We run inspection rounds at plants, depots and farms, where people now walk long outdoor routes with instruments and samples. We need a rough-terrain wheeled inspection robot that drives these rounds and carries the load.

1. Volume: 25 a year. It is a premium product, but tooling must pay for itself at that number.
2. Payload: 20 kg on an open top deck, in a crate with a base of 400 x 300 mm. The load's centre lies up to 100 mm above the deck.
3. Speed: 10 km/h on the level.
4. Running time: 4 hours of light duty on one charge, at 90 W on average.
5. Steps and kerbs: up to 150 mm, loaded.
6. Ramps, loaded, up and down: 10 degrees of any length, 15 degrees for 300 m. It must stay parked without power on a wet slope of 15 degrees.
7. It must turn on the spot and move sideways between racks.
8. Size with the wheels straight: at most 850 long, 600 wide and 800 mm high.
9. Mass: 25 kg without payload, so that two people can lift it into a van.
10. A sideways knock of 500 N at the ground on any wheel must bend nothing.
11. It works outdoors in rain, dust and splashed mud.
12. It must see obstacles on the ground at least 1.2 m ahead.
13. Emergency stop to ISO 13850, at least 600 mm above the ground. From full speed on the level it must halt the robot within 1.5 m. Staff must be able to push a stopped robot away.
14. The battery must come out in the field with hand tools.

We are a small robot builder with our own assembly and electronics benches. Job shops nearby offer casting, machining, welding, moulding, 3D printing, sheet metal, forming of plastics, gear cutting, extrusion, finishing and circuit boards.

---

## What the ground asks for

The target is 25 kg, but my sum of the pieces comes to about 28.7 kg. I size everything for that plus 20 kg: 48.7 kg, or 478 N.

- **Wheel load:** 120 N on the level. I take 240 N when two wheels carry everything.
- **Ramp of 15 degrees:** 478 x sin 15 = 124 N, or 3.1 N m a wheel. At 10 degrees it is 2.1 N m.
- **Side knock:** 500 N at the ground, which is 205 N m at a pivot 410 mm up.
- **Offset payload:** 20 kg standing 100 mm off the middle pitches the body with 20 N m.

## Keeping the wheels down and going sideways

| Choice | Taken | Alternative | Why it loses |
|---|---|---|---|
| Running gear | four wheels on two rockers | four wheels on a rigid frame | one wheel on a 150 mm step leaves another in the air |
| | | six wheels | two more wheels and driven legs add about 6 kg |
| Sideways travel | every leg steers 95 degrees each way | roller wheels | small rollers clog with mud and grip a step's edge poorly |
| Body balance | cross lever and two rods | bevel gears on the pivot | only 37 mm of diameter is free over the battery |
| Wheel motor | raised, with a chain | in line with the axle | its guard would hang 62 mm over the ground instead of 139 |
| Rocker pivot | plain bushes | ball bearings | shocks dent races that hardly turn |

Each rocker swings 10 degrees, and the lever turns the two against each other. One wheel can so rise 530 x sin 20 = 181 mm while three stay down. The cranks on the rocker hubs are 65 mm long, so the offset payload puts 20 / (2 x 0.065) = 154 N in each rod. The rod ends bear 6.8 kN. Polyurethane buffers end the travel, and there are no springs.

A wheelbase of 530 and a track of 480 mm with 200 mm tyres fit the outline. A spot turn needs 49 degrees of steering.

## Wheel drive inside the leg

A 100 W gearmotor of 13:1 drives sprockets of 12 and 19 teeth, 20.6:1 in all. The peak is 18 N m, or 180 N at the tyre, so at 120 N of wheel load the tyre slips before the motor stalls. The chain pulls 18 / 0.0243 = 740 N, a sixth of its 4.4 kN. An eccentric roller takes up wear.

The leg splits into a plate and a case. The plate carries motor, axle and chain, so the chain goes on in the open. The case then closes it and holds the outer bearings.

The motor's spring-applied brake gives 0.4 x 20.6 / 0.1 = 82 N at the tyre.

## Steering that holds without current

A tyre twisting on the spot under 240 N, at a grip of 0.8 and a mean rubbing radius of about 20 mm, asks 3.8 N m. A 60 mm ultrasonic motor through 15:90 teeth gives 3.4 N m rated and 6.8 peak, and holds by friction when off. At the peak the teeth carry 6.8 / 0.027 = 252 N. Module 0.6 and 8 mm of width then put about 175 MPa in hardened steel.

The tyre runs 8 mm outboard of its steering axis, so it rolls as it steers. A pin in an arc slot stops the leg just past 95 degrees.

## Following the 500 N knock upward

| Place | Load | Limit |
|---|---|---|
| Axle bearings, 32 mm apart | about 2.1 kN | 2.85 kN static |
| Steering bearings, load centres 42 mm apart | about 3.2 kN | 5.1 kN static |
| Post, at the ledge under the rocker tube | (500 x 0.356 + 240 x 0.075) N m / 800 mm³ = 245 MPa | 240 MPa guaranteed, 276 MPa typical |
| Rocker tube, at the hub's edge | 144 MPa, twist and bending | 170 MPa |
| Pivot bushes, centres 44 mm apart | 260 N m / 0.044 = 5.9 kN, 12 MPa | about 40 MPa, where moist nylon 6 yields |
| Pivot axle, at its seat's nose | 268 N m / 1,330 mm³ = 202 MPa | about 500 MPa |

These sums include 240 N of wheel load. At the pivot they also include the 132 N m with which a wheel 265 mm ahead of it or behind it turns the rocker sideways. The post and the rim's thin disc come nearest to yielding, both at roughly 560 N in typical metal, but just under 500 N in metal that only meets its standard. The pivot axle runs through both side walls, so its moment becomes 268 / 0.18 = 1.5 kN in the plane of each thin sheet.

## A dry box over a wet one

The frame is a riveted box of 1.2 mm sheet. Above the shelf it is sealed for the electronics, and the lever crosses it in a tunnel. Below hangs the battery.

A full battery can't take energy on a descent, so a brake resistor does. Its heat sink hangs under the front floor in the wind of travel.

Rain on the deck leaves through a notch and a gutter at the rear. The hatch panel bears on a raised curb, so the payload doesn't rest on the gasket.

## Materials and processes at 25 a year

| Pieces | Material | Process | What it asks of the shape |
|---|---|---|---|
| Shell, skirts | ASA | vacuum forming, routing | draft, round corners, a trimmed edge |
| Nose, corner, pod and motor covers, gutter, tunnel | PA12 | powder printing | walls of about 2 mm; bosses cost nothing |
| Lenses | tinted resin | resin printing | small and thin |
| Walls, floors, shelf, end plates, battery pan | aluminium 5052 | laser, brake | one thickness, one bend radius |
| Deck, hatch panel | aluminium 5052 | laser, powder coat | flat |
| Rocker tubes, outriggers, crate bars, heat sink | aluminium 6063 | sawn stock, drilled; slots milled | constant section |
| Legs, pods, posts, rocker hubs, lever | aluminium 6061 | milling | pockets with cutter radii |
| Rims, hubs, axle seats | aluminium 6061 | turning | round, with drilled holes |
| Steering shafts, pivot axle, lever stud | aluminium 7075 | turning | seats and threads |
| Axles, steering gears, pinions | 42CrMo4 | turning; gears hobbed and hardened | room for the hob |

Injection moulds and die-casting dies would rest on 25 robots a year. A cast leg would still need its bearing seats machined.

Bought: tyres, motors, drivers, chains, sprockets, bearings, bushes, rod ends, battery, computer, lidars, cameras, controls and the crate's strap.

## Cables past moving joints

Each wheel motor's cable leaves the frame near the rocker pivot, where it moves least. It is clipped to the rocker tube and gripped in the motor's guard, so the loop between them takes up the steering. Split grommets close round finished leads, in holes that pass their plugs.

## Assembly and service

1. Rivet and seal the frame with its axle, shelf, electronics, lever and ends.
2. Build each pod with its leg and wheel, bolt two to each rocker, and slide the rockers onto the axle.
3. Fit the tie rods, then the corner covers and skirts.
4. Lower the finished shell and plug in its leads through the hatch.
5. Hang the battery pan, then close the hatch.
6. Bed the crate's two bars on the deck in sealant and screw them to the frame. Put the strap in the robot's box.

To remove the battery, slacken four screws from below, slide the pan back 10 mm, let it down and unplug the pack. A wheel comes off with four screws. Tightening a chain means removing the wheel and its hub and opening the leg.

## Check against the brief

The model that follows lacks the brakes' reserve battery and the stops beside the crate. These hold up its release, as do the yield of the posts' and rims' metal and the sight at a ramp's foot. It has neither six wheels nor lighter legs and frame, which wait for the buyer's answers.

| Target | Verdict |
|---|---|
| 25 a year, cost | no injection moulds or casting dies, but the shell and skirts need forming tools; not costed, so quotes for them have to be set against printing the same covers |
| 20 kg, crate 400 x 300 | met for room: 380 x 410 mm between two bars on the deck. A flat crate stands on the hatch's screw heads; the load on them, 196 N and the strap's 100 N, is to be tested. Loose, it could be thrown off by a slope or a hard stop. So the bars, screwed to the frame's walls, stop it lengthwise: all four brakes together push it with 4 x 82 x 20 / 48.7 = 135 N. A strap from bar to bar holds it down: 25 mm wide and 2.5 m long, with a cam buckle, it comes in the robot's box, is threaded through the bars' slots over each crate, and isn't in the model. Drawn to 50 N at each bar, and at a grip of 0.2, it lets the crate bear 0.2 x (190 + 100) = 58 N sideways, against 51 N across a slope of 15 degrees; to be tested. In a hard stop while moving sideways the same 135 N beat a grip of 0.2 x (196 + 100) = 59 N, and the crate slides. So the controller holds sideways travel to 2 km/h: on the level the crate then needs 52 mm to stop and the robot, without the sliding crate's mass, 28.7 x 0.556² / (2 x (328 - 59)) = 16 mm, so it slides 36 of the 40 mm it has to the shell's rim. That is too close on an assumed grip: stops beside the crate, which the model lacks, have to be worked out; to be tested |
| 10 km/h | met on paper: 280 rpm gives 10.0 km/h even on a tyre squashed from a radius of 100 mm to 95, where 265 rpm would give only 9.5. The faster winding draws 6% more current for the same torque; that and the loaded tyre's radius are to be tested. The controller caps the speed at 10 km/h |
| 4 h at 90 W | just reached on paper with a new pack: 25.2 x 15 / 90 = 4.2 h. Cold or ageing uses up the margin, so a larger pack has to be worked out, with its mass; to be tested |
| 150 mm step | missed head-on: both rockers move alike, and grip ends at an estimated 40 mm dry, 30 mm wet. One wheel at a time, at a creep with the body turned 30 degrees, it needs a grip of about 0.7, so dry concrete; to be tested. Question to the buyer: can kerbs over 30 mm get ramps? If not, six wheels have to be worked out, at about 6 kg more |
| Ramps | 10 degrees up is within the rated 3 N m, with 0.9 left for rolling drag; 15 degrees up is over it, as rolling drag comes on top of the 3.1 N m. So 300 m of it isn't shown: the motors' heating has to be worked out from their maker's data, and larger motors taken if they get too hot. Down, the resistor should bear 10 degrees for good and 15 degrees for 450 m, even at 10 km/h; at the 3 km/h allowed there, the same heat comes over a longer time; to be tested |
| Parked on wet 15 degrees | met: the two downhill brakes alone hold 165 N against 124, and the tyres need a grip of tan 15 = 0.27, where wet concrete gives 0.4 or more |
| Spot turn, sideways | met: 49 and 90 degrees of 95 |
| 850 x 600 x 800 | met: 730 x 548 x 694. At full steering lock the width grows to about 700 |
| 25 kg | missed: about 28.7 kg. Question to the buyer: will 14.4 kg a person do, or must 3.7 kg come out of legs and frame, at a cost in strength? |
| 500 N knock | not held by the post and the rim if their metal has only the guaranteed yield: they must get thicker, or be bought with 276 MPa certified. The other places worked out hold. The stress round the rocker tube's bolt holes still has to be worked out; to be tested, above all there |
| Rain, dust, mud | sealed seams, grommets and gaskets; to be tested |
| Sight 1.2 m ahead | met on even ground: the front lidar, 430 mm up and tilted 12 degrees, meets the ground at 430 / tan 12 = 2,020 mm, and with the nose 5 degrees down at 430 / tan 17 = 1,410 mm. Tilted 15 degrees, it would then see only 430 / tan 20 = 1,180 mm. Coming off a ramp of 15 degrees it still sees only 430 / tan 27 = 840 mm of the level ahead, short of 1.2 m, so the controller keeps the robot at 3 km/h there. The need is still missed at that spot: the front camera must be shown to cover the gap, or a second lidar added. Nearer than 2.0 m the lidar sees only what reaches up to its fan: at 1.2 m that is 430 - 1,200 x tan 12 = 175 mm. After a spot turn or a ramp's crest, lower things can lie there unseen, so the front camera has to find them; to be tested. Sideways, only the side cameras watch the ground, and their view at 1.2 m has to be worked out |
| Stop button at 600 | height met: 610 mm. ISO 13850 also asks for performance level c at least, which has to be worked out for the stop circuit |
| Stop within 1.5 m | the rear wheels go light, so I count the front brakes alone: 48.7 x 2.78² / (2 x 165) = 1.1 m, plus the brakes' delay, which may be (1.5 - 1.14) / 2.78 = 0.13 s at most and has to be checked in their data; to be tested. On 15 degrees, counting the little that the rear brakes add, it may take 3 m, beyond the lidar's 2.0 m, which shrinks to 0.8 m at the ramp's foot. So the controller, with a tilt sensor on its board, holds descents to 3 km/h until all wheels are off the ramp: 48.7 x 0.83² / (2 x (165 - 124)) = 0.4 m, plus the delay. The tilt alone would tell it too late, so it slows to 3 km/h while still on the level, when the front lidar loses the ground 2.0 m ahead: 48.7 x (2.78² - 0.83²) / (2 x 165) = 1.0 m; to be tested |
| Push when stopped | missed with an empty pack and no charger; otherwise met only with the wheels in line: a key held turned opens the brakes, once the stop button is released. The steering stays where it stopped, so after a spot turn the robot can only be turned in place until it is steered straight. Without charge the legs should turn by hand, if the steering motors slip at about their peak: (6.8 + 3.8) / 0.2 = 53 N at the front and at the back of a tyre; to be tested, with the wear it causes. For the brakes it needs a small reserve battery behind the key, which opens all four when the pack is empty. To be worked out: cells that still give 4 x 6 = 24 W after years of waiting, and a circuit in which the stop button overrides the key as before |
| Battery in the field | met: four screws |

design.py (build123d, millimetres) builds the pieces and their assembly, and ends with product, the parts list, where each made piece names the folder of its shop programs. Its other words: bodies: what moves as one, the first standing still; joins: how the copies of a body hold; joints: a tree, each at 0 in the pose drawn; holds_by: the pair that keeps a setting, or hand, or load; stops: copies that meet at the end of a range; loops: pins that close a linkage; couples: gears, screws, belts and cables; rolls: how it runs on the floor; cables: drawn only; order: each copy with the way it comes from, and how far; show: about six seconds of the product at work; along: threaded on before the wire is fixed; carries: the load of its use; yearly: how many are made in a year; spec: the ratings, loads, sizes and flows of such a product; drives: what moves each axis; tools: tool points with their payload. Part 1 of 5:

FILE: design.py
"""Rough-terrain inspection rover: four steered and driven wheel legs on two rockers that a cross lever balances."""

import functools
import math

from build123d import *


# ---- Axes. The nose points to -y, the left side to +x.
WHEELBASE, TRACK = 530, 480
TYRE_D, TYRE_W = 200, 52
AXLE_Z = TYRE_D / 2
SCRUB = 8  # the tyre runs outboard of its steering axis, so it rolls while it steers
STEER_X, STEER_Y = TRACK / 2 - SCRUB, WHEELBASE / 2
STEER_RANGE = 95
PIVOT_Z = 410
ROCK = 10  # each rocker on the body, 20 between the two sides: one wheel rises 180, the other three stay down

# ---- Common sizes
LEAD = 0.5  # lead-in chamfer
PITCH = {2.5: 0.45, 3: 0.5, 4: 0.7, 5: 0.8, 6: 1.0}  # ISO 261
CLEAR = {2.5: 2.9, 3: 3.4, 4: 4.5, 5: 5.5, 6: 6.6}  # ISO 273
CBORE = {4: (8, 4.4), 5: (9.5, 5.4)}  # for ISO 4762 heads
DOWEL_D, DOWEL_L = 4, 10  # ISO 2338, pressed into reamed holes
DOWEL_SLOT, DOWEL_DEPTH = (5, 4.02), 6  # the mating piece takes the first of a pair in a hole and the second in a slot, so their distance may scatter
TAPPER_PILOT = 2.8  # for tapping screws 3.5 in printed bosses
GRIP = 0.02  # a press fit: the stop pin, and outer rings that have one shoulder only
END_PLAY = 0.4  # behind the outer ring of a floating bearing, which slides in its seat
AXLE_BEARING = (15, 32, 9, 20.4)  # 6002: bore, outside, width, over the inner ring
STEER_BEARING = (25, 42, 9, 30.2)  # 7905, angular contact: back to back, the pair's load centres lie 42 apart
MOTOR_BEARING = (12, 21, 5, 14.8)  # 6801, on the gearbox shaft's end: it takes three quarters of the chain's pull
PINION_BEARING = (5, 11, 5, 6.9)  # 685
PINION_RELIEF = (8.5, 0.2)  # under its inner ring, blind against spray from the wheel
PIVOT_BUSH = (25, 28, 21.5, 35, 1.5, 1.2)  # flanged plain bush: bore, outside, length in all, flange, its thickness, lead-in
LEVER_BUSH = (16, 18, 17, 24, 1, 0.8)

# ---- Wheel leg: x runs outboard from the steering axis, y toward the middle of the robot, z up from the ground
LEG_IN, LEG_SPLIT, LEG_OUT = -66, -54, -24
LEG_HALF, LEG_LOW, LEG_TOP = 33, 68, 208
LEG_OUTLINE = [(-LEG_HALF, LEG_LOW), (39, LEG_LOW), (39, 97), (97, 174), (80, LEG_TOP), (-LEG_HALF, LEG_TOP)]
LEG_THROAT = 25  # radius under the motor's lobe
LEG_WEB, CASE_WEB, LEG_WALL, LEG_CORNER = 3.5, 2, 2.5, 5.5
CASE_SCREWS = [(-27.5, 73.5), (33, 74), (-27.5, 186), (88, 173), (40, 202)]
CASE_DOWELS = [(87, 183), (-27.5, 177)]  # the first lies beside the gearbox's bearing
CHAIN_ROOM = [(-30.5, 84), (-17, 70.5), (22, 70.5), (36.5, 85), (36.5, 98), (82, 158.5), (82, 195), (71.5, 205.5), (55, 205.5), (43, 194), (-22, 194), (-22, 173), (-30.5, 164)]
TOP_SCREW_X, TOP_SCREW_Y = (-60, -34), 24
TOP_DOWELS = [(TOP_SCREW_X[0], y) for y in (-12, 12)]  # both in the plate, so that the case's own dowels locate it
CASE_BOSS_D, CASE_BOSS_END = 38, -15
MOTOR_BOSS_D, TENSIONER_BOSS_D = 26, 22
FLUTE_D, FLUTES = 3, [(-LEG_HALF - 0.5, 103), (-LEG_HALF - 0.5, 183), (86, 197), (44.5, 104)]  # across the plate's edge, to prise the case off its dowels
LEG_TOP_T, LEG_TOP_END = 14, 42
TOP_RECESS = (34.5, 10, 56, 1)  # middle, length, width, depth
TOP_POCKETS = [(-47, 14, 50), (35, 9.5, 52)]  # middle, length, width
TOP_POCKET_DEPTH = 10
JIG_HOLES = [(-40, 215), (9, 215)]  # M3, for the jig that sets the steering's zero

# ---- Wheel drive: gearmotor 13 to 1, then a greased roller chain ISO 606 05B-1, which the peak of 18 N m loads to a sixth of its strength
CHAIN_PITCH, CHAIN_LINKS, CHAIN_X = 8, 40, -39.5
CHAIN_ROLLER, CHAIN_PLATE, CHAIN_PIN, CHAIN_WIDTHS = 5, 7.1, 2.3, (3, 4.8, 6.4, 8.6)  # between the inner plates, over them, over the outer plates, over the pins
MOTOR_TEETH, AXLE_TEETH = 12, 19
CHAIN_SPAN, CHAIN_LEAN = 97.4, 38
TENSIONER_AT, THROW, TENSIONER_SET = (46, 29), 5, 30  # along and across the span; the eccentric's throw takes up 1 % of wear; its angle on a new chain
GUIDE_ENDS, GUIDE_T, GUIDE_PLAY, GUIDE_TOP = (20, 76), 2.2, 0.2, -32  # a wear strip lines the wall under the lower span, which sags 2.5 before it lies on it
GUIDE_FOOT, GUIDE_SCREWS = (4.5, -7), [(31, -13), (62, -13)]  # thickness, and its edge across the span; along and across the span
ROLLER, ECCENTRIC_FLANGE = (20, 25, 20), (24, 1.5)  # the tensioner's bush: bore, outside, length; the flange that keeps it on
ECCENTRIC_L, TOMMY_HOLE = ROLLER[2] + 0.2 + ECCENTRIC_FLANGE[1], (3, 8)
MOTOR_Y, MOTOR_Z = CHAIN_SPAN * math.sin(math.radians(CHAIN_LEAN)), AXLE_Z + CHAIN_SPAN * math.cos(math.radians(CHAIN_LEAN))
GEARBOX_D, GEARBOX_L, GEARBOX_PILOT, GEARBOX_PCD, GEARBOX_SHAFT = 42, 40, 25, 35, 12
MOTOR_D, MOTOR_L, BRAKE_D, BRAKE_L = 62, 30, 48, 14
SPROCKET_L, SPROCKET_T = 23, 2.8
AXLE_HEAD_D, AXLE_HEAD_L, AXLE_L = 19, 1.5, 85
AXLE_KEYS = [(20.5, 16), (70, 20)]  # middle and length of the keys DIN 6885 A 5 x 5
KEY_W, KEY_SHAFT, KEY_HUB = 5, 3, 2.3
SEAL = (20, 28, 6)  # DIN 3760
SLEEVE_L = 13  # inner ring IR 15 x 20 x 13, the seal's running face
WASHER_D, WASHER_T, WASHER_SINK = 21, 6, 13.44  # the axle's end washer lies flush in the hub; sunk for ISO 10642 M6
HUB_D, HUB_L, HUB_FLANGE_D, HUB_FLANGE_T, HUB_PILOT, WHEEL_PCD = 28, 38, 62, 7, 30, 50

# ---- Wheel
RIM_D, RIM_SEAT, RIM_W, RIM_WALL, RIM_LIP = 126, 116, 44, 2, 2.5
DISC_T, DISC_RECESS_D, DISC_RECESS = 2.5, 84, 1
TREAD_BLOCKS, TYRE_STRETCH = 54, 0.04

# ---- Motor guard: distance from the leg, radius over the hexagon's corners
GUARD_ROWS = [(0.3, 34), (32, 34), (38, 44), (84, 44), (88, 41)]
GUARD_WALL, GUARD_GAP, GUARD_RIBS = 1.8, 0.4, (5, 18)
GUARD_SCREWS = [(18, 27), (48, 37)]
GUARD_LIP = 1.5  # along the joint of the two halves
GUARD_CABLE, GUARD_TOP = 64, GUARD_ROWS[2][1] * math.cos(math.radians(30))

# ---- Steering pod, in the leg's directions
BASE_Z, BASE_T, BASE_IN, BASE_OUT, POD_W = 229, 6, -70, 32, 67
BASE_BOSS_D, BASE_BOSS_H = 48, 5
BODY_Z, BODY_IN, BODY_OUT, BODY_W = BASE_Z + BASE_T, -62, 30, 62.8
GEAR_ROOM_D, GEAR_ROOM_TOP, BODY_DECK, BODY_TOP = 57, 250.5, 262, 275
BODY_WINDOW = (-37.25, 25.5, 40)  # middle, length, width
BASE_SCREWS = [(x, y) for x in (24, -50) for y in (-25.5, 25.5)]
BASE_DOWELS = [(-20, -27), (-20, 27)]
MODULE, GEAR_TEETH, PINION_TEETH, SHIFT, BACKLASH = 0.6, 90, 15, 0.3, 0.05
PINION_X = -MODULE * (GEAR_TEETH + PINION_TEETH) / 2
GEAR_W, GEAR_HUB_D, GEAR_HUB_L = 8, 30, 13.8  # the hub is shorter than the bearings' gap, so that the locknut sets their preload
GEAR_HOLES = (8, 39, 8)  # count, circle, diameter
GEAR_KEY = (6, 12, 3.5, 2.8)  # DIN 6885 A 6 x 6: width, length, depth in shaft and hub
GEAR_Z = BASE_Z + STEER_BEARING[2]
UPPER_BEARING_Z = GEAR_Z + 14
FLANGE_Z, FLANGE_D, FLANGE_T, FLANGE_PCD = 218, 46, 8, 36
SHAFT_TOP, SHAFT_BORE, SHAFT_BORE_DEPTH = 269, 14, 40
PINION_TOOTH_Z, PINION_W, PINION_NECK, PINION_HUB_D, PINION_HUB_Z, PINION_TOP = 240.5, 9, 7.5, 12, 258, 273
PINION_SCREW_Z = 267
USM_W, USM_D, USM_H, USM_FLANGE, USM_HOLES, USM_SHAFT, USM_SHAFT_L = 60, 58, 23, 4, 50, 6, 12  # 60 mm ultrasonic motor
USM_DOWEL, USM_DOWEL_DEPTH, USM_DOWELS = (3, 8), 5, [(-56, -19), (-56, 19)]  # they set the motor's shaft in line with the pinion's bearing
DIAMOND_D, DIAMOND_L, DIAMOND_LAND, DIAMOND_WAIST = 2.98, 3.5, 0.5, 2.2  # the second one's head, relieved toward the first: their distance may be 0.08 off
DIAMOND_SHANK = 4  # m6; wider than the head, so that the motor's flange keeps it in
POD_DRAIN = (-43, 12, 3)
MAGNET_D, MAGNET_H = 6, 3  # magnetised across its diameter
SENSOR_Z, SENSOR_SCREWS = 271.8, [(23, -13), (23, 13)]
STOP_R, STOP_W, STOP_DEPTH, STOP_ANGLE, STOP_PIN = 26.5, 6, 3.5, 97, (5, 24)
POST_T, POST_W, POST_LOW, POST_SEAT = 12, 44, 243, 2
POST_IN = BODY_IN - POST_T
POST_SCREWS = [(y, z) for y in (-13, 13) for z in (249, 268)]
POST_DOWELS = [(0, 249), (0, 268)]
DRIVER_Z, DRIVER_SCREWS, DRIVER_GAP = 325, [(-18, -18), (18, 18)], 4
POD_OUTLINE = [(BASE_IN, 235.3), (32.5, 235.3), (32.5, 290), (-26, 312), (-27, 352), (-112, 352), (-112, 303), (-84, 250)]
POD_WALL, POD_EDGE, POD_SEAM = 2, 7, -67
POD_SCREW_X, POD_SCREW_Z, POD_END_SCREW_Y = (-58, 17), 246, (-17, 17)
POD_INNER_SCREWS = [(-8, 325), (8, 325)]
POD_CABLE_X, USM_SOCKET = -43.5, -12
POD_LAP, POD_LAP_GAP, POD_LAP_T = 3.5, 0.25, 1.2  # the inner cover's tongue under the seam
POST_TAPE, POST_GAP = (2, 5), 1.4  # foam round the post, and the gap in the roof that squeezes it

# ---- Rocker and balance
TUBE, TUBE_WALL, TUBE_Z = 30, 2, 371
TUBE_X = STEER_X + POST_IN + POST_SEAT - TUBE / 2
CLAMP_L, CLAMP_T, CLAMP_PITCH = 70, 5, 52
SLEEVE_D, SLEEVE_BORE, SLEEVE_HOLE, BOLT_HOLE = 12, 6.5, 12.2, 6.2  # each bolt through the tube clamps a sleeve
CLIP_X, CLIP_Y, CLIP_H = TUBE_X + 5, 110, 3  # for the pods' cables
P_CLIP_Y, P_CLIP_Z, P_CLIP_T, P_CLIP_W, P_CLIP_SCREW = 200, 363, 1.2, 10, 11.5  # on the tube's inner face, for the wheel motors' cables
MOTOR_CABLE_D, POD_CABLE_D = 7, 4
EDGE_GUARD, EDGE_GUARD_Y = (14, 6, 2), (174, 239)  # rubber on the frame's lower edges, beside the motors' cables: under the floor, up the wall, thickness
ROCKER_HUB_W, ROCKER_HUB_D, ROCKER_HUB_FOOT = 36, 38, 18
ROCKER_HUB_L = 64
CRANK_R, CRANK_T, CRANK_END = 65, 8, 18
BALL_D, BALL_W, BALL_BORE, BALL_SEAT, ROD_END_L, ROD_END_TAP = 12.7, 9, 6, 9, 30, 12  # rod end M6, ISO 12240-4
ROD_ENGAGED, THIN_NUT_H, LEVER_PLAY = 10, 3, 0.6
PIVOT_TUBE, PIVOT_D, PIVOT_FIT = (26, 15), PIVOT_BUSH[0], 0.05  # the axle's stock, outside and bore; its journals, and what comes off them
PIVOT_THREAD, PIVOT_THREAD_L, THRUST_T, PIVOT_PLAY = 20, 12, 4, 0.4
ROCKER_HUB_X = TUBE_X - ROCKER_HUB_W / 2
PIVOT_SHOULDER = ROCKER_HUB_X + ROCKER_HUB_L + PIVOT_BUSH[4] + PIVOT_PLAY / 2  # the locknut clamps the thrust washer on it
SEAT_D, SEAT_T, SEAT_BOSS_D, SEAT_PILOT, SEAT_PIN = 56, 7, 34, 30, 18
SEAT_SCREWS = [(y, z) for y in (-19, 19) for z in (-11, 11)]
LEVER_Y, LEVER_T, LEVER_HUB_D, LEVER_END_D = 145, 8, 34, 16
TIE_ROD_L = LEVER_Y - 2 * (ROD_END_L - ROD_ENGAGED)
STUD_D, STUD_TAP = 16, 13  # the stud stands on the floor and passes a collar on the shelf, so both sheets are loaded in their planes
COLLAR_D, COLLAR_T, COLLAR_PCD = 40, 5, 30
BUFFER_D, BUFFER_H = 20, 25  # they touch at 10 degrees and give 600 N at 11.3; the covers clear the pods to 12

# ---- Frame. Over the shelf it is a closed box for the electronics, and their heat sink: its seams are bonded with sealant as it is riveted.
SHEET, BEND_R, FLANGE = 1.2, 1.2, 20
FRAME_X, FRAME_Y, END_Y = 90, 262.5, 265
INNER_X, SHELF_Y = FRAME_X - SHEET, END_Y - SHEET - 0.1
FLOOR_Z, SHELF_Z, END_TOP, WALL_FLANGE_X = 320, 447, 622, 116
END_LIP, END_LIP_HALF = 14, 86  # the end plates' top flange, on which the shell's seal presses
RIVET_D, RIVET_HOLE, RIVET_EDGE, END_RIVET_Y = 4, 4.1, 11, 250
FLOOR_START, PAN_Y, PAN_GRIP, PAN_SLIDE, KEYHOLE = 131, 160, 12, 10, 9  # the battery's pan hangs under the two floors, by keyholes
PAN_SCREWS = [(x, y) for y in (-141, 141) for x in (-60, 60)]
FLOOR_RIVETS, SHELF_RIVETS, END_RIVETS = (-220, -145, 145, 220), (-190, -60, 60, 190), (352, 540, 605)
CLINCH_HOLE = 5.4  # for self-clinching nuts M4
BAR_W, BAR_DROP = 30, 24
ANGLE, ANGLE_T, ANGLE_PLAY, OUTRIGGER_HALF, OUTRIGGER_HOLE, OUTRIGGER_SCREW_X, BLOCK_X, SHELL_SCREW_X = 25, 3, 0.15, 212, 13, 80, 204, 178
BUFFER_Y = (SHELF_Z - BUFFER_H - PIVOT_Z + (PIVOT_Z - TUBE_Z - TUBE / 2) / math.cos(math.radians(ROCK))) / math.tan(math.radians(ROCK)) - BUFFER_D / 2
SEAT_L = ROCKER_HUB_X - PIVOT_BUSH[4] - PIVOT_PLAY / 2 - FRAME_X  # the inner bush's flange runs on its nose
LEVER_Z = SHELF_Z + COLLAR_T + LEVER_BUSH[4]
LEVER_H = PIVOT_Z + CRANK_R - BALL_W / 2 - LEVER_Z  # over its hub and its balls' seats
TUNNEL_W, TUNNEL_H, TUNNEL_R, TUNNEL_FOOT = 48, 50, 8, 11  # inside; the lever crosses the box in it
TUNNEL_SCREWS = [(0, LEVER_Y + s * (TUNNEL_W + TUNNEL_FOOT + 3) / 2) for s in (-1, 1)]

# ---- Cable entries: split grommets, in holes that pass the finished plugs; x, y and diameter of each bore
ENTRY_HOLE, PLUG_HOLE, POD_HOLE, ENTRY_LIP = 25, 18, 15, 2
WALL_ENTRY_Y, WALL_ENTRY_Z, WALL_BORES = 62, 500, {"motor": (4, 0, MOTOR_CABLE_D), "pod": (-7, 0, POD_CABLE_D)}
SHELF_ENTRY, SHELF_BORES = (0, 235), {"plus": (-6, -3, 5.5), "minus": (6, -3, 5.5), "charge": (0, 6, 4)}
SINK_ENTRY, SINK_BORES = (-14, -235), {"resistor": (3, 0, 4), "thermostat": (-4, 0, 2.5)}  # in the shelf
END_ENTRY_Z, END_BORES = 545, {"net": (0, 7, 4), "power": (6.5, 3.5, 2.5), "switch": (6.5, -3.5, 2.5), "reset": (0, -7, 2.5), "release": (-6.5, 3.5, 2.5), "socket": (-6.5, -3.5, 4)}
END_SEAL, SEAL_BORE, SEAL_BORE_Z = (10, 13), 3, 626.5  # foam under the deck: width, free height; the shell's leads lie in its slits and lift off with it
SEAL_BORES = {"middle": 0, "lamp": 47, "camera": 57}  # at the rear, the stop button's lead and the lidar's supply take the cameras' slits
NET_SLIT = (67, 4)  # x, and the diameter of the top lidar's network lead

# ---- Electrics: length, width, height, and where they stand
SOCKET_SIZE, EAR, EAR_T = (14, 9, 4), 5, 2  # each boxed unit is screwed down by two ears, this far from its ends
BATTERY, BATTERY_SOCKETS = (172, 190, 68), {"plus": (-55, 75), "minus": (55, 75), "charge": (75, 75)}
STRAP_W, STRAP_FOOT, STRAP_PAD = 60, 22, 2
WHEEL_DRIVER, WHEEL_DRIVER_Y, WHEEL_DRIVER_Z = (72, 56, 20), 66, 570  # on the side walls
WHEEL_DRIVER_SOCKETS = {"motor": (0, -18), "supply": (0, 0), "bus": (0, 18)}
COMPUTER, COMPUTER_AT, COMPUTER_EAR_Y = (104, 94, 40), (0, -132), 12
COMPUTER_SOCKETS = dict(zip(("right camera", "front camera", "front lidar", "left camera", "antenna", "top lidar", "control", "supply"), [(x, y) for y in (-38, 38) for x in (-36, -12, 12, 36)]))
CONTACTOR, CONTACTOR_AT, CONTACTOR_SOCKETS = (46, 28, 30), (52, 235), {"in": (-15, 0), "coil": (0, 0), "out": (15, 0)}
FUSE, FUSE_AT, FUSE_SOCKETS = (46, 20, 18), (-52, 235), {"out": (-10, 0), "in": (10, 0)}
RESISTOR, RESISTOR_PITCH = (25, 38, 12), 30.2  # SOT-227
THERMOSTAT, THERMOSTAT_PITCH, THERMOSTAT_EAR, THERMOSTAT_X = (17, 32, 16), 24, 0.7, -28  # sealed half-inch snap disc: cap, length over the bracket, height over the potting
# Both sit on heat paste on a sink under the front floor, in the wind of travel: 0.6 K/W at full speed. Even there it bears the 95 W of a descent of 10 degrees
#   on a full pack for good, and the 170 W of 15 degrees for 450 m; at 100 C, with the resistor's film under 150 C, the thermostat stops the robot.
SINK, SINK_Y, SINK_RAMP = (142, 80, 5), -205, 45  # its base; the front end is cut back, to shed what it meets
SINK_FINS, SINK_SCREW = (18, 7, 1.5, 20), (66, 28)  # count, pitch, thickness, height
SINK_WINDOW = (-13, 58, 46)  # in the floor: middle, width, length
PCB_T, STANDOFF_H, STANDOFF_D, PCB_INSET = 1.6, 8, 4.2, 5
CONTROL_BOARD, CONTROL_AT = (100, 60), (0, -48)
POWER_BOARD, POWER_AT = (160, 118), (0, 47)
POWER_POST = (21, 42)  # on the board: a fifth standoff, where the heavy plugs and the chopper's fuse are pushed in
DRIVER_BOARD, SENSOR_BOARD, LAMP_BOARD = (56, 46), (36, 34), (64, 18)
SENSOR_BOARD_X = 10
POWER_PLUGS = {
    "pack": (-24, 50), "contactor": (-2, 50), "resistor": (32, 50), "coil": (30, -12), "stop": (-36, -12), "reset": (-36, -20), "release": (-54, -37), "thermostat": (-68, -44),
    "switch": (-48, -52), "link": (-4, -53), "computer": (38, -53), "front lidar": (16, -53), "top lidar": (25, -53),
}
WHEEL_PLUGS, POD_PLUGS = [(24, 4), (44, 4), (-24, 4), (-44, 4)], [(60, -28), (60, -16), (-60, -28), (-60, -16)]  # on the power board, by corner
BUS_PLUG = -9  # inboard of each wheel's plug
CONTROL_PLUGS, LAMP_PLUGS = {"link": (0, 23), "computer": (0, -24)}, [(43, -8), (43, 8), (-43, -8), (-43, 8)]
DRIVER_PLUGS, SENSOR_PLUG = {"supply": (0, 2), "motor": (0, -14), "sensor": (15, -18)}, (4, 0)

# ---- Shell. Its waist, shoulders and lower edge rise toward the rear; heights on it hold in the middle of the robot.
RAKE, BOW, DRAFT, SKIN = 3, 1000, 1.5, 2.2
HEM_H, BLEND, SHELL_FOOT = 446, 18, 420
SIDE, FRONT, REAR = (235, 624, 0.55), (323, 598, 0.68), (323, 624, 0.45)  # size at the hem, height of the shoulder, lean over it
SHELL_CORNER, CORNER_FADE = 42, 0.8
RIM_LINE = [(-400, 641), (-245, 641), (-84, 661), (-48, 651), (262, 665), (400, 665)]
RIM_TAB, RIM_TAB_H, RIM_EDGE = 72, 5, 5.5
DECK_Z, DECK_PANEL_T = 635, 1.5
TRAY_Z, TRAY, TRAY_DRAFT, TRAY_R = DECK_Z - SHEET, (190, 264, 288, 10), 9, 3  # half width, front, rear, corner
FRAME_TOP = TRAY_Z - SKIN
HATCH, HATCH_OPENING = (228, 324), (168, 256)
CURB_T, CURB_RIM, CURB_JOINT = 3, 1.5, 0.3  # the hatch's frame stands over the deck, in a joint filled with sealant; it shows round the panel
PANEL_Z = TRAY_Z + CURB_T
GASKET, GROOVE, GROOVE_INSET = (5, 3), (6, 2), 4.5  # soft foam: 220 N squeeze it by a third, and by a quarter where the panel bows most
BONDED_SEAL = (4.1, 5.4, 7, 1, 0.15)  # under each screw: bore of lip and ring, outside, thickness, the lip's rise
HATCH_SCREW_X, HATCH_SCREW_Y, BAR_Y = 103, (-125, 0, 125), 145
HATCH_SCREWS = [(s * HATCH_SCREW_X, y) for s in (1, -1) for y in HATCH_SCREW_Y] + [(0, -BAR_Y), (0, BAR_Y)]
CRATE_BAR, CRATE_BAR_Y, CRATE_SCREW_Y = (20, 2, 224), 205, 216  # leg, thickness, length; a crate of 400 stands between the two bars
CRATE_SLOT = (30, 5, 12.5)  # for a strap 25 wide: length, height, its middle over the deck
CRATE_SCREWS = [(a * HATCH_SCREW_X, b * CRATE_SCREW_Y) for b in (-1, 1) for a in (-1, 1)]
FLANGE_NUT_Y = (*HATCH_SCREW_Y, -CRATE_SCREW_Y, CRATE_SCREW_Y)  # in the side walls' top flanges
ARCH_X, ARCH_TOP = 215, 487
REAR_HEM = [(245, 459), (300, ARCH_TOP)]
CAMERA_D, CAMERA_FACE, FRONT_CAMERA_H, SIDE_CAMERA_H = 18, 23, 611, 597
CAMERA_LIFTS = (0, 0.1, 0.1)  # bond lines, front and sides
CAMERA_RUN_X, CAMERA_CLIPS = 170, (-90, -210)  # the side cameras' leads are clipped under the deck
LAMP_IN, LAMP_STEP, LAMP_T, LAMP_GAP = 115, (144, 160, 9), 2.4, 0.2
LAMPS = {-1: (549, 595, 257), 1: (557, 607, 266)}  # front and rear: lower edge, upper edge, end on the side wall
LAMP_X, LAMP_Y, LAMP_SCREWS, LAMP_WINDOW = 164, 292, 54, (80, 26)
LAMP_Z = {-1: 561, 1: 600}
PLINTH_W, PLINTH_FRONT, PLINTH_SLOPE, PLINTH_BACK, PLINTH_TOP = 90, 237, 263, 291, 669
PLINTH_HEEL = 278  # its back leans, so that the rain passes behind it to the gutter
NOTCH_W, NOTCH_Y = 56, 282  # through the rear rim, for the lidar and the rain
GUTTER_W, GUTTER_LOW, GUTTER_R, GUTTER_END = 75, 605, 6.5, 349  # it lies under the notch and leads out through the rear wall
GUTTER_FRONT, GUTTER_GRIP, SPOUT_Y, SPOUT_TOP = 267, 3, 308, 632  # it clears the frame as the shell comes down
CHEEK_OUTLINE = [(292, 622), (GUTTER_END, 622), (GUTTER_END, 636), (318, 648), (307, 663), (292, 663)]  # they close the rim's cut ends
PLINTH_SCREWS, ANTENNA_AT, ANTENNA_HOLE = [(-26, 273), (26, 273)], (0, 269), 10  # the screws hold the gutter too; the hole passes an SMA plug
LIDAR_W, LIDAR_Y, LIDAR_Z, LIDAR_BASE, LIDAR_H = 50, 320, 625, 35, 69
LIDAR_SCREWS, LIDAR_CABLE_Y = [(-20, 20), (20, 20)], LIDAR_Y - 15
STOP_X, STOP_H, STOP_HOLE = -72, 594, 22.3  # in the rear wall, 610 above the ground (ISO 13850: 600 or more)

# ---- Lower covers
SKIRT_X, SKIRT_IN, SKIRT_CREASE, SKIRT_EDGE, SKIRT_DRAFT = 226, 213, 420, 4, 3
SKIRT_OUTLINE = [(-283, 430), (-283, 408), (-210, 316), (204, 316), (320, 424), (252, 436), (252, 458)]
PRINT_WALL, RIB_DEPTH = 2, 10
CORNER_X, CORNER_BACK, CORNER_EDGE = (101, 211), 262, 10
CORNER_ROWS = [(314, 332), (350, 333), (390, 332), (430, 329), (465, 323), (485, 314)]  # height, front at the inner edge
CORNER_SWEEP, CORNER_CUT = 7, [(151, 314), (211, 377)]  # high enough for the pod with the buffer squeezed
CORNER_SCREWS = (405, 468)
CORNER_GUSSETS = [(418, 15, 327), (484.5, 80, 305)]  # top, width, front
NOSE_HALF, NOSE_LOW, NOSE_TOP, NOSE_R, NOSE_BEVEL = 97, 318, 564, 44, (22, 14)
NOSE_LINE = [(288, NOSE_LOW), (326, 450), (335, 520), (334, 580)]  # front, height
PANEL_HALF, PANEL_TOP, PANEL_R, SEAM = 65, 539, 18, 1
NOSE_SCREWS, PANEL_SCREWS = [(-76, 505), (76, 505)], [(-50, 530), (50, 530)]
NOSE_FOOT_X, PANEL_FOOT_X, FOOT_W, FOOT_Y = 76, 55, 14, 253  # tabs under the floor, screwed from below
HOOD_W, HOOD_Y, HOOD_Z, HOOD_TOP = 64, 357, 451, 486
SCANNER, SCANNER_TIP, SCANNER_TIP_Y = (58, 48, 43), (44, 28), -9  # front lidar: width, length, height; its lower end
SCANNER_FRONT, SCANNER_TILT = 354, 12  # its fan meets the ground 2.0 m ahead, and 1.4 m with the nose 5 degrees down
SCANNER_SCREW, BRACKET_W, BRACKET_LIP, BRACKET_SCREW_Z = 14, 52, 11, 492
SCANNER_CABLE_Y, CAMERA_DEEP = 14, 18
CONTROL_DEEP = {"stop": 32, "switch": 22, "reset": 22, "release": 24, "socket": 18}  # behind their faces
REAR_CONTROLS = {"switch": (38, 12.2), "reset": (15, 12.2), "socket": (-10, 16.2), "release": (-36, 16.2)}  # x, hole
REAR_PAD = (104, 36, 501, 327)  # width, height, its middle, its face

UP = (Align.CENTER, Align.CENTER, Align.MIN)
DOWN = (Align.CENTER, Align.CENTER, Align.MAX)
RAKED = Location((0, 0, 0), (RAKE, 0, 0))
SCANNER_SEAT = Location((0, -SCANNER_FRONT, HOOD_Z), (SCANNER_TILT, 0, 0)) * Location((0, SCANNER[1] / 2, 0))  # the middle of the front lidar's top


# ======== Features that many pieces share ========
def face_at(origin, out):
    """A plane on a face, z pointing out of the metal."""
    return Plane(origin=origin, z_dir=out)


def hole(origin, out, d, depth, lead=0.0):
    with Locations(face_at(origin, out)):
        Cylinder(d / 2, depth, align=DOWN, mode=Mode.SUBTRACT)
        if lead:
            Cone(d / 2, d / 2 + lead, lead, align=DOWN, mode=Mode.SUBTRACT)


def tapped(origin, out, m, depth):
    """A blind thread, with three pitches of drilled hole under it."""
    hole(origin, out, m, depth)
    hole(origin, out, m - PITCH[m], depth + 3 * PITCH[m])


def counterbored(origin, out, m, depth):
    hole(origin, out, CLEAR[m], depth)
    hole(origin, out, *CBORE[m])


def boss(origin, out, d, length):
    with Locations(face_at(origin, out)):
        Cylinder(d / 2, length, align=UP)


def circle_of(pcd, count, start=45):
    return [(pcd / 2 * math.cos(a), pcd / 2 * math.sin(a)) for a in (math.radians(start + k * 360 / count) for k in range(count))]


def outline(points, radius=0.0, inward=0.0):
    """A polygon, set in by inward; radius: one for all corners, or one for each."""
    with BuildSketch() as shape:
        turn = sum(a[0] * b[1] - b[0] * a[1] for a, b in zip(points, points[1:] + points[:1]))
        Polygon(*(points if turn > 0 else points[::-1]), align=None)
        if inward:
            offset(amount=-inward, kind=Kind.INTERSECTION)
        for point, r in zip(points, radius if isinstance(radius, (list, tuple)) else [radius] * len(points)):
            if r:
                fillet(shape.vertices().sort_by_distance((*point, 0))[0], r)
    return shape.sketch


def dowel_slot(pair):
    """At the second dowel, pointing at the first."""
    first, second = pair
    with BuildSketch() as slot:
        with Locations(second):
            SlotOverall(*DOWEL_SLOT, rotation=math.degrees(math.atan2(first[1] - second[1], first[0] - second[0])))
    return slot.sketch


def dowel_seats(pair):
    with BuildSketch() as seats:
        with Locations(pair[0]):
            Circle(DOWEL_D / 2)
        add(dowel_slot(pair))
    return seats.sketch


def turned(profile):
    """A round piece about z, from its half section (radius, z)."""
    with BuildPart() as piece:
        with BuildSketch(Plane.XZ):
            add(outline(profile))
        revolve(axis=Axis.Z)
    return piece.part


def ring_profile(bore, outside, length, edge=0.3, start=0.0):
    r, big, a, b = bore / 2, outside / 2, start, start + length
    return [(r, a + edge), (r + edge, a), (big - edge, a), (big, a + edge), (big, b - edge), (big - edge, b), (r + edge, b), (r, b - edge)]


def folded(points):
    """The section of a bent sheet, along the middle of its thickness."""
    with BuildSketch() as section:
        with BuildLine():
            FilletPolyline(*points, radius=BEND_R + SHEET / 2)
        trace(line_width=SHEET)
    return section.sketch


def keyway(radius, z, width, length, depth):
    """A closed keyway on the +x side of a shaft."""
    with BuildPart() as cutter:
        with BuildSketch(Plane.YZ.offset(radius - depth)):
            with Locations((0, z)):
                SlotOverall(length, width, rotation=90)
        extrude(amount=2 * depth)
    return cutter.part


def hub_keyway(bore, width, depth):
    with Locations((0, 0, 0)):
        Box(bore / 2 + depth, width, 200, align=(Align.MIN, Align.CENTER, Align.CENTER), mode=Mode.SUBTRACT)


def handed(piece, hand, about=Plane.XZ):
    if hand > 0:
        return piece
    with BuildPart() as other:
        add(piece)
        mirror(about=about, mode=Mode.REPLACE)
    return other.part


def rim_edges(faces):
    """The edges round a patch of faces."""
    edges = [e for f in faces for e in f.edges()]
    return [e for e in edges if sum(e.is_same(other) for other in edges) == 1]


def pan(outer, inner, mouth):
    """The wall between two bodies that end in one plane; mouth picks that plane's face."""
    lids = [mouth(body.faces()) for body in (outer, inner)]
    walls = [f for body, lid in zip((outer, inner), lids) for f in body.faces() if not f.is_same(lid)]
    return Solid(Shell([*walls, Face(lids[0].outer_wire(), [lids[1].outer_wire()])])).fix()


# ======== Covers ========
def reach(wall, h):
    """How far a wall of the shell stands from the middle at height h: drafted, then round a shoulder into its lean."""
    size, shoulder, lean = wall
    bend = min(max(h - shoulder + BLEND, 0), 2 * BLEND)
    return size - (h - HEM_H) * math.tan(math.radians(DRAFT)) - lean * (bend**2 / (4 * BLEND) + max(h - shoulder - BLEND, 0))


def slope(wall, h):
    return reach(wall, h - 0.5) - reach(wall, h + 0.5)


def plan(half, front, rear, corner):
    """Straight sides, bowed ends, round corners."""
    sag = BOW - math.sqrt(BOW**2 - half**2)
    with BuildSketch() as shape:
        with BuildLine():
            ThreePointArc((-half, sag - front), (0, -front), (half, sag - front))
            Line((half, sag - front), (half, rear - sag))
            ThreePointArc((half, rear - sag), (0, rear), (-half, rear - sag))
            Line((-half, rear - sag), (-half, sag - front))
        make_face()
        fillet(shape.vertices(), corner)
    return shape.sketch


@functools.cache
def hull(depth, low=398, high=694):
    """The shell's walls as one body, depth under their outside."""
    sections = []
    for h in range(low, high, 14):
        sizes = [reach(wall, h) - depth * math.hypot(1, slope(wall, h)) for wall in (SIDE, FRONT, REAR)]
        corner = max(SHELL_CORNER - CORNER_FADE * (SIDE[0] - reach(SIDE, h)), 12) - depth
        sections.append(Location((0, 0, h)) * RAKED * plan(*sizes, corner).face())
    with BuildPart() as body:
        loft(sections)
    return body.part


@functools.cache
def shell_form(depth):
    """The shell as it is formed, with rim and deck tray: its outside at depth 0, the forming tool at depth SKIN."""
    low = RIM_LINE[0][1]
    with BuildPart() as sky:
        with BuildSketch(Plane.YZ):
            add(outline([(y, z - depth) for y, z in RIM_LINE] + [(400, 740), (-400, 740)], [0, 20 + depth, 20 - depth, 20 + depth, 20 - depth, 0, 0, 0]))
        extrude(amount=300, both=True)
        tab = [(RIM_TAB + 20, low - 20), (RIM_TAB + 20, low), (RIM_TAB + 5 - depth / 4, low), (RIM_TAB - 5 - depth / 4, low + RIM_TAB_H)]
        with BuildSketch(Plane.XZ.offset(255)):
            add(outline([(x, z - depth) for x, z in tab + [(-x, z) for x, z in tab[::-1]]], [0, 0, 8 + depth, 8 - depth, 8 - depth, 8 + depth, 0, 0]))
        extrude(amount=100, mode=Mode.SUBTRACT)
    with BuildPart() as tray:
        for rise in (-depth, 50):
            with BuildSketch(Plane.XY.offset(TRAY_Z + rise)):
                add(plan(*(size + depth + rise * math.tan(math.radians(TRAY_DRAFT)) for size in TRAY)))
        loft(ruled=True)
        fillet(tray.edges().group_by(Axis.Z)[0], TRAY_R + depth)
    with BuildPart() as form:
        add(hull(depth))
        split(bisect_by=Plane.XY.offset(SHELL_FOOT))
        add([sky.part, tray.part], mode=Mode.SUBTRACT)
        crest = [f for f in form.faces() if f.geom_type in (GeomType.PLANE, GeomType.CYLINDER) and f.center().Z > low - depth - 3 and f.normal_at().Z > 0.6]
        fillet(rim_edges(crest), RIM_EDGE - depth)
    return form.part


def arch_outline():
    """The opening in each end of the shell, for the nose and the two corner covers."""
    x, top = NOSE_HALF + SEAM, NOSE_TOP + SEAM
    half = [(ARCH_X + 5, 400), (ARCH_X, ARCH_TOP), (x, ARCH_TOP), (x, top)]
    radii = [0, 14, 2, NOSE_R + SEAM]
    return outline(half + [(-a, z) for a, z in half[::-1]], radii + radii[::-1])


def hem_outline():
    """What is trimmed off under the side walls."""
    return outline([(-340, 400), (340, 400), (340, ARCH_TOP), REAR_HEM[1], REAR_HEM[0], (-340, HEM_H - 340 * math.tan(math.radians(RAKE)))], [0, 0, 0, 10, 10, 0])


def camera_places():
    """Each camera's middle on the wall, and the wall's normal there."""
    h = FRONT_CAMERA_H
    front = Location((0, 0, h)) * RAKED * Location((0, -reach(FRONT, h), 0))
    along = Vector(0, slope(FRONT, h) * math.cos(math.radians(RAKE)), 1 + slope(FRONT, h) * math.sin(math.radians(RAKE)))
    sides = [(Vector(s * reach(SIDE, SIDE_CAMERA_H), 0, SIDE_CAMERA_H), Vector(s, 0, slope(SIDE, SIDE_CAMERA_H)).normalized()) for s in (1, -1)]
    return [(front.position, Vector(0, -along.Z, along.Y).normalized()), *sides]


def stop_place():
    """The stop button's middle on the bowed rear wall, and the wall's normal there."""
    bow = math.asin(STOP_X / BOW)
    at = Location((0, 0, STOP_H)) * RAKED * Location((STOP_X, reach(REAR, STOP_H) - BOW * (1 - math.cos(bow)), 0))
    return at.position, Vector(math.sin(bow), math.cos(bow), slope(REAR, STOP_H)).normalized()


def spout_outline():
    half = GUTTER_W / 2 + 0.5
    return outline([(-half, GUTTER_LOW), (half, GUTTER_LOW), (half, SPOUT_TOP), (-half, SPOUT_TOP)], GUTTER_R)


def make_shell():
    with BuildPart() as trim:
        with BuildSketch(Plane.YZ):
            add(hem_outline())
        extrude(amount=260, both=True)
        for end in (-1, 1):
            with BuildSketch(Plane.XZ.offset(-end * 280)):
                add(arch_outline())
                with Locations((LAMP_X, LAMP_Z[end]), (-LAMP_X, LAMP_Z[end])):
                    RectangleRounded(*LAMP_WINDOW, 7)  # behind the lenses
            extrude(amount=-end * 60)
        with BuildSketch(Plane.XZ.offset(-SPOUT_Y)):
            add(spout_outline())
        extrude(amount=-30)
        with BuildSketch(Plane.XY.offset(FRAME_TOP - 1)):
            with Locations((0, NOTCH_Y + 40)):
                RectangleRounded(NOTCH_W, 80, 6.5)
            RectangleRounded(*HATCH_OPENING, 15)
        extrude(amount=60)
        for points, d in ((HATCH_SCREWS + CRATE_SCREWS, 5), (PLINTH_SCREWS, 4), ([ANTENNA_AT], ANTENNA_HOLE)):
            for x, y in points:
                boss((x, y, FRAME_TOP - 2), (0, 0, 1), d, 6)
        for at, out in camera_places():
            boss(at - out * 8, out, CAMERA_D + 0.5, 12)
        at, out = stop_place()
        boss(at - out * 8, out, STOP_HOLE, 12)
    with BuildPart() as shell:
        add(pan(shell_form(0), shell_form(SKIN), lambda faces: faces.sort_by(Axis.Z)[0]))
        add(trim.part, mode=Mode.SUBTRACT)
    return shell.part


@functools.cache
def skirt_form(depth):
    """The left skirt: flat below, flaring out to the shell's hem above, with a return all round."""
    flare = (SIDE[0] - SKIRT_X) / (HEM_H - SKIRT_CREASE)
    x, h = SKIRT_X - depth, SKIRT_CREASE + depth * math.tan(math.atan(flare) / 2)
    with BuildPart() as face:
        with BuildSketch(Plane(Location((0, 0, h)) * RAKED * Plane.XZ.location)):
            add(outline([(200, -160), (x, -160), (x, 0), (x + 45 * flare, 45), (200, 45)], [0, 0, 14 + depth, 0, 0]))
        extrude(amount=360, both=True)
    with BuildPart() as form:
        with BuildSketch(Plane.YZ.offset(SKIRT_IN)):
            add(outline(SKIRT_OUTLINE, [r - depth for r in (7, 9, 12, 12, 7)] + [6 + depth, 7 - depth], depth))
        extrude(amount=30, taper=SKIRT_DRAFT)
        add(face.part, mode=Mode.INTERSECT)
        fillet(rim_edges([f for f in form.faces() if f.normal_at().X > 0.7]), SKIRT_EDGE - depth)
    return form.part


def make_left_skirt():
    with BuildPart() as skirt:
        add(pan(skirt_form(0), skirt_form(SKIN), lambda faces: faces.sort_by(Axis.X)[0]))
    return skirt.part


def make_right_skirt():
    return handed(make_left_skirt(), -1, Plane.YZ)


def make_skirt_block():  # bonded in the skirt, screwed under an outrigger
    foot = SKIRT_X - SKIN - 0.1 - BLOCK_X
    with BuildPart() as block:
        with BuildSketch(Plane.XZ):
            add(outline([(-7, 0), (-7, -52), (foot - 3, -84), (foot, -84), (foot, -46), (7, -40), (7, 0)], [0, 8, 0, 0, 0, 4, 0]))
            add(outline([(0, -50), (foot - 4, -72), (foot - 4, -53)], 1.5), mode=Mode.SUBTRACT)
        extrude(amount=7, both=True)
        hole((0, 0, 0), (0, 0, 1), TAPPER_PILOT, 14, LEAD)
    return block.part


def make_shell_block():  # bonded in the shell's side wall, screwed on an outrigger
    wall = lambda z: reach(SIDE, SHELF_Z + ANGLE_T + z) - SKIN - 0.1 - SHELL_SCREW_X
    with BuildPart() as block:
        with BuildSketch(Plane.XZ):
            add(outline([(-7, 0), (7, 0), (13, 12), (wall(12), 12), (wall(52), 52), (wall(52) - 4, 52), (-7, 22)], [0, 0, 4, 0, 0, 0, 6]))
            add(outline([(9, 17), (wall(12) - 4, 17), (wall(12) - 5, 45), (9, 24)], 2), mode=Mode.SUBTRACT)
        extrude(amount=7, both=True)
        hole((0, 0, 0), (0, 0, -1), TAPPER_PILOT, 14, LEAD)
    return block.part


def corner_form(depth):
    (inner, outer), sections = CORNER_X, []
    for z, front in CORNER_ROWS:
        points = [(inner, -front), (outer, CORNER_SWEEP - front), (outer, -225), (inner, -225)]
        sections.append(Plane.XY.offset(z) * outline(points, [5 - depth, CORNER_EDGE - depth, 0, 0], depth).face())
    with BuildPart() as form:
        loft(sections)
    return form.part


@functools.cache
def corner_cover():
    """The front left one. It bulges to let the post swing, and is cut away over the pod's shoulder."""
    (inner, outer), (low, _), (top, _) = CORNER_X, CORNER_ROWS[0], CORNER_ROWS[-1]
    (x0, z0), (x1, z1) = CORNER_CUT
    with BuildPart() as room:
        add(corner_form(PRINT_WALL))
        with BuildSketch(Plane.XZ.offset(220)):
            add(outline([(inner, low - 5), (outer - PRINT_WALL, low - 5), (outer - PRINT_WALL, top - PRINT_WALL), (inner, top - PRINT_WALL)], [0, 0, 12 - PRINT_WALL, 0]))
        extrude(amount=120, mode=Mode.INTERSECT)
    with BuildPart() as cover:
        add(corner_form(0))
        with BuildSketch(Plane.XZ.offset(220)):
            add(outline([(inner - 5, low + 0.5), (x0, z0 + 0.5), (x1 + 0.5, z1), (x1 + 0.5, top - 0.5), (inner - 5, top - 0.5)], [0, 10, 0, 12.5, 0]))
        extrude(amount=120, mode=Mode.INTERSECT)
        add(room.part, mode=Mode.SUBTRACT)
        with BuildSketch(Plane.XY.offset(low - 5)):  # open behind; the inner cheek runs back to the frame
            add(outline([(inner - 5, -220), (inner - 5, 8 - END_RIVET_Y), (inner + 3, 8 - END_RIVET_Y), (inner + 3, -296), (outer - 8, -296), (outer - 8, -CORNER_BACK - 18), (outer + 5, -CORNER_BACK - 18), (outer + 5, -220)]))
        extrude(amount=200, mode=Mode.SUBTRACT)
        with BuildSketch(Plane.YZ.offset(inner - 5)):
            add(outline([(-310, low - 5), (-220, low - 5), (-220, CORNER_SCREWS[0] + 10), (-310, low)]))
        extrude(amount=10, mode=Mode.SUBTRACT)
        for z, wide, front in CORNER_GUSSETS:
            with BuildSketch(Plane.XY.offset(z)):
                add(outline([(inner + 1, 8 - END_RIVET_Y), (inner + 6, 8 - END_RIVET_Y), (inner + wide, -296), (inner + wide, -front), (inner + 1, -front)]))
            extrude(amount=-PRINT_WALL)
        for z in CORNER_SCREWS:
            boss((FRAME_X + SHEET, -END_RIVET_Y, z), (1, 0, 0), 12, inner + 1 - FRAME_X - SHEET)
            hole((inner + PRINT_WALL, -END_RIVET_Y, z), (1, 0, 0), CLEAR[4], 15)
    return cover.part


def make_corner_cover_a():
    return corner_cover()


def make_corner_cover_b():
    return handed(corner_cover(), -1, Plane.YZ)


def nose_slab(depth):
    """All that lies behind the nose's face, depth under it."""
    with BuildPart() as slab:
        with BuildSketch(Plane.YZ):
            with BuildLine():
                face = Spline(*[(depth - y, z) for y, z in NOSE_LINE])
                Polyline(face @ 1, (-END_Y, NOSE_LINE[-1][1]), (-END_Y, NOSE_LOW), face @ 0)
            make_face()
        extrude(amount=NOSE_HALF + 10, both=True)
    return slab.part


def portal(half, top, radius):
    """A prism through the nose, with round upper corners."""
    with BuildPart() as prism:
        with BuildSketch(Plane.XZ.offset(END_Y - 5)):
            add(outline([(-half, NOSE_LOW - 10), (half, NOSE_LOW - 10), (half, top), (-half, top)], [0, 0, radius, radius]))
        extrude(amount=120)
    return prism.part


@functools.cache
def nose_form(depth):
    with BuildPart() as form:
        add(nose_slab(depth))
        add(portal(NOSE_HALF - depth, NOSE_TOP - depth, NOSE_R - depth), mode=Mode.INTERSECT)
        face = form.faces().sort_by(Axis.Y)[0]
        chamfer(face.edges().sort_by(Axis.Z)[1:], NOSE_BEVEL[0] - 0.6 * depth, NOSE_BEVEL[1] - 0.4 * depth, reference=face)
    return form.part


def stand_offs(points, body):
    """Bosses from the end plate to the inside of a cover, for tapping screws."""
    with BuildPart() as bosses:
        for x, z in points:
            boss((x, -END_Y, z), (0, -1, 0), 9, 90)
        add(body, mode=Mode.INTERSECT)
        for x, z in points:
            hole((x, -END_Y, z), (0, 1, 0), TAPPER_PILOT, 14, LEAD)
    return bosses.part


def feet(x, body):
    """Two tabs that reach back under the floor, each with a rib."""
    with BuildPart() as tabs:
        for s in (-1, 1):
            with Locations((s * x, FOOT_W / 2 - FOOT_Y, NOSE_LOW)):
                Box(FOOT_W, 60, FLOOR_Z - NOSE_LOW, align=(Align.CENTER, Align.MAX, Align.MIN))
            with BuildSketch(Plane.YZ.offset(s * x)):
                add(outline([(-END_Y - 0.5, FLOOR_Z), (-END_Y - 60, FLOOR_Z), (-END_Y - 60, FLOOR_Z + 45)]))
            extrude(amount=PRINT_WALL / 2, both=True)
            hole((s * x, -FOOT_Y, NOSE_LOW), (0, 0, -1), CLEAR[4], PRINT_WALL)
        with BuildPart(mode=Mode.PRIVATE) as room:
            add(body)
            with Locations((0, -END_Y, NOSE_LOW)):
                Box(2 * NOSE_HALF, 30, FLOOR_Z - NOSE_LOW, align=(Align.CENTER, Align.MIN, Align.MIN))
        add(room.part, mode=Mode.INTERSECT)
    return tabs.part


def make_nose():
    opening = PANEL_HALF + SEAM, PANEL_TOP + SEAM, PANEL_R + SEAM
    with BuildPart() as lip:
        add(portal(*(size + PRINT_WALL + 1 for size in opening)))
        add(nose_slab(1), mode=Mode.INTERSECT)
        add([portal(*opening), nose_slab(RIB_DEPTH)], mode=Mode.SUBTRACT)
    with BuildPart() as nose:
        add(nose_form(0))
        add([nose_form(PRINT_WALL), nose_slab(NOSE_BEVEL[1] + 7), portal(*opening)], mode=Mode.SUBTRACT)
        add([stand_offs(NOSE_SCREWS, nose_form(1)), feet(NOSE_FOOT_X, nose_form(1)), lip.part])
    return nose.part


def nose_panel():
    with BuildPart() as ribs:
        with Locations([(s * PANEL_FOOT_X, -END_Y, PANEL_SCREWS[0][1]) for s in (-1, 1)]):
            Box(PRINT_WALL + 1, 200, PANEL_SCREWS[0][1] - NOSE_LOW - 1, align=DOWN)
        add(nose_slab(1), mode=Mode.INTERSECT)
        add(nose_slab(RIB_DEPTH), mode=Mode.SUBTRACT)
    with BuildPart() as panel:
        add(nose_slab(0))
        add(nose_slab(PRINT_WALL), mode=Mode.SUBTRACT)
        add(portal(PANEL_HALF, PANEL_TOP, PANEL_R), mode=Mode.INTERSECT)
        add([stand_offs(PANEL_SCREWS, nose_slab(1)), feet(PANEL_FOOT_X, nose_slab(1)), ribs.part])
    return panel.part

def hood_form(depth):
    with BuildPart() as hood:
        with BuildSketch(Plane.YZ):
            add(outline([(-300, HOOD_Z), (depth - HOOD_Y, HOOD_Z), (depth + 6 - HOOD_Y, HOOD_TOP - 9 - depth), (-326, HOOD_TOP + 2 - depth), (-300, HOOD_TOP + 2 - depth)], [0, 0, 10 - depth, 0, 0]))
        extrude(amount=HOOD_W / 2 - depth, both=True)
        fillet([e for e in hood.edges() if abs(e.center().X) > HOOD_W / 2 - depth - 0.1 and e.center().Z > HOOD_Z + 1 and e.center().Y < -330], 4 - depth)
    return hood.part


def make_front_panel():
    with BuildPart() as panel:
        add(hood_form(0))
        add(nose_slab(1), mode=Mode.SUBTRACT)
        add(nose_panel())
        add(hood_form(PRINT_WALL), mode=Mode.SUBTRACT)
        with BuildSketch(Plane.XZ.offset(300)):  # the lidar looks out under the hood
            (wide, _, high), (tip, _) = SCANNER, SCANNER_TIP
            add(outline([(-tip / 2 - 1, HOOD_Z - high + 0.4), (tip / 2 + 1, HOOD_Z - high + 0.4), (wide / 2 + 0.9, HOOD_Z + 0.5), (-wide / 2 - 0.9, HOOD_Z + 0.5)]))
        extrude(amount=32, mode=Mode.SUBTRACT)
    return panel.part


def make_rear_panel():
    wide, high, z, face = REAR_PAD
    with BuildPart() as panel:
        with BuildSketch(Plane.XZ.offset(face - PRINT_WALL)):  # a flat well for the buttons and the socket
            with Locations((0, z)):
                RectangleRounded(wide, high - 8, 8)
        extrude(amount=20)
        add(nose_slab(0.5), mode=Mode.INTERSECT)
        add(nose_panel())
        with BuildSketch(Plane.XZ.offset(face)):
            with Locations((0, z)):
                RectangleRounded(wide - 2 * PRINT_WALL, high - 8 - 2 * PRINT_WALL, 8 - PRINT_WALL)
        extrude(amount=20, mode=Mode.SUBTRACT)
        for x, d in REAR_CONTROLS.values():
            hole((x, -face, z), (0, -1, 0), d, 4)
    return panel.part


@functools.cache
def lens(end):
    """The left lens of that end: it wraps the corner, is bonded on the shell and carries its lamp board."""
    (low, high, back), (x0, x1, step) = LAMPS[end], LAMP_STEP
    frame = Location((0, 0, low)) * RAKED
    with BuildPart() as blank:
        with BuildSketch(Plane(frame * Plane.XZ.location)):
            add(outline([(LAMP_IN, step), (x0, step), (x1, 0), (250, 0), (250, high - low), (LAMP_IN, high - low)], [4, 6, 6, 0, 0, 6]))
        extrude(amount=-end * 340)
        with BuildSketch(Plane(frame * Plane.YZ.location)):
            add(outline([(end * back, -0.2), (end * 350, -0.2), (end * 350, high - low + 0.2), (end * back, high - low + 0.2)], [6, 0, 0, 6]))
        extrude(amount=260, mode=Mode.INTERSECT)
        add(hull(-LAMP_GAP - LAMP_T, 524, 640), mode=Mode.INTERSECT)
        add(hull(-LAMP_GAP, 524, 640), mode=Mode.SUBTRACT)
    with BuildPart() as posts:
        for s in (-1, 1):
            boss((LAMP_X + s * LAMP_SCREWS / 2, end * LAMP_Y, LAMP_Z[end]), (0, end, 0), 6, 40)
        add(hull(-LAMP_GAP - LAMP_T / 2, 524, 640), mode=Mode.INTERSECT)
    with BuildPart() as piece:
        add([blank.part, posts.part])
        for s in (-1, 1):
            hole((LAMP_X + s * LAMP_SCREWS / 2, end * LAMP_Y, LAMP_Z[end]), (0, -end, 0), 1.8, 6)
    return piece.part


def make_front_left_lens():
    return lens(-1)


def make_front_right_lens():
    return handed(lens(-1), -1, Plane.YZ)


def make_rear_left_lens():
    return lens(1)


def make_rear_right_lens():
    return handed(lens(1), -1, Plane.YZ)


def plinth_form(depth):
    with BuildPart() as form:
        for z, front, back, wide in ((DECK_Z, PLINTH_FRONT + 1.3 * depth, PLINTH_HEEL, PLINTH_W), (PLINTH_TOP - depth, PLINTH_SLOPE + 0.5 * depth, PLINTH_BACK - 0.4 * depth, PLINTH_W - 6)):
            with BuildSketch(Plane.XY.offset(z)):
                with Locations((0, front)):
                    RectangleRounded(wide - 2 * depth, back - depth - front, 7 - depth, align=(Align.CENTER, Align.MIN))
        loft(ruled=True)
        fillet(form.edges().group_by(Axis.Z)[-1], 4 - depth)
    return form.part


def make_plinth():
    """The antenna's cover; it is bedded on the deck in sealant."""
    with BuildPart() as plinth:
        add(plinth_form(0))
        add(plinth_form(PRINT_WALL), mode=Mode.SUBTRACT)
        for x, y in PLINTH_SCREWS:
            boss((x, y, DECK_Z), (0, 0, 1), 9, PLINTH_TOP - DECK_Z - 1)
            hole((x, y, DECK_Z), (0, 0, -1), TAPPER_PILOT, 14, LEAD)
    return plinth.part


def make_gutter():
    """Screwed under the shell's deck and lying on its sill, it carries the top lidar and leads the rain out under it, clear of the nose."""
    half, under = GUTTER_W / 2, CHEEK_OUTLINE[0][1]
    with BuildPart() as gutter:
        for depth, mode in ((0, Mode.ADD), (PRINT_WALL, Mode.SUBTRACT)):
            with BuildSketch(Plane.XZ.offset(-GUTTER_FRONT - depth)):
                add(outline([(depth - half, GUTTER_LOW + depth), (half - depth, GUTTER_LOW + depth), (half - depth, LIDAR_Z), (depth - half, LIDAR_Z)], [GUTTER_R - depth] * 2 + [0, 0]))
            extrude(amount=GUTTER_FRONT - GUTTER_END, mode=mode)
        with BuildSketch(Plane.YZ):
            add(outline(CHEEK_OUTLINE, [0, 0, 4, 10, 4, 2]))
        extrude(amount=NOTCH_W / 2 - 0.5, both=True)
        with Locations((0, LIDAR_Y, LIDAR_Z)):
            Box(LIDAR_W + 0.6, 2 * LIDAR_W, LIDAR_H, align=UP, mode=Mode.SUBTRACT)
        boss((0, LIDAR_CABLE_Y, GUTTER_LOW), (0, 0, 1), PLUG_HOLE + 2 * PRINT_WALL, under - GUTTER_LOW)  # a dry way for the leads, which the lidar's foot seals
        hole((0, LIDAR_CABLE_Y, GUTTER_LOW), (0, 0, -1), PLUG_HOLE, LIDAR_Z - GUTTER_LOW)
        for x, y in LIDAR_SCREWS:
            boss((x, LIDAR_Y + y, GUTTER_LOW), (0, 0, 1), 10, under - GUTTER_LOW)
            hole((x, LIDAR_Y + y, GUTTER_LOW), (0, 0, -1), 6.5, LIDAR_Z - 6 - GUTTER_LOW)
            hole((x, LIDAR_Y + y, LIDAR_Z), (0, 0, 1), CLEAR[3], 8)
        for x, y in PLINTH_SCREWS:
            boss((x, y, GUTTER_LOW), (0, 0, 1), 11, FRAME_TOP - GUTTER_LOW)
            hole((x, y, GUTTER_LOW), (0, 0, -1), 7.4, FRAME_TOP - GUTTER_GRIP - GUTTER_LOW)
            hole((x, y, FRAME_TOP), (0, 0, 1), 4, GUTTER_GRIP)
    return gutter.part
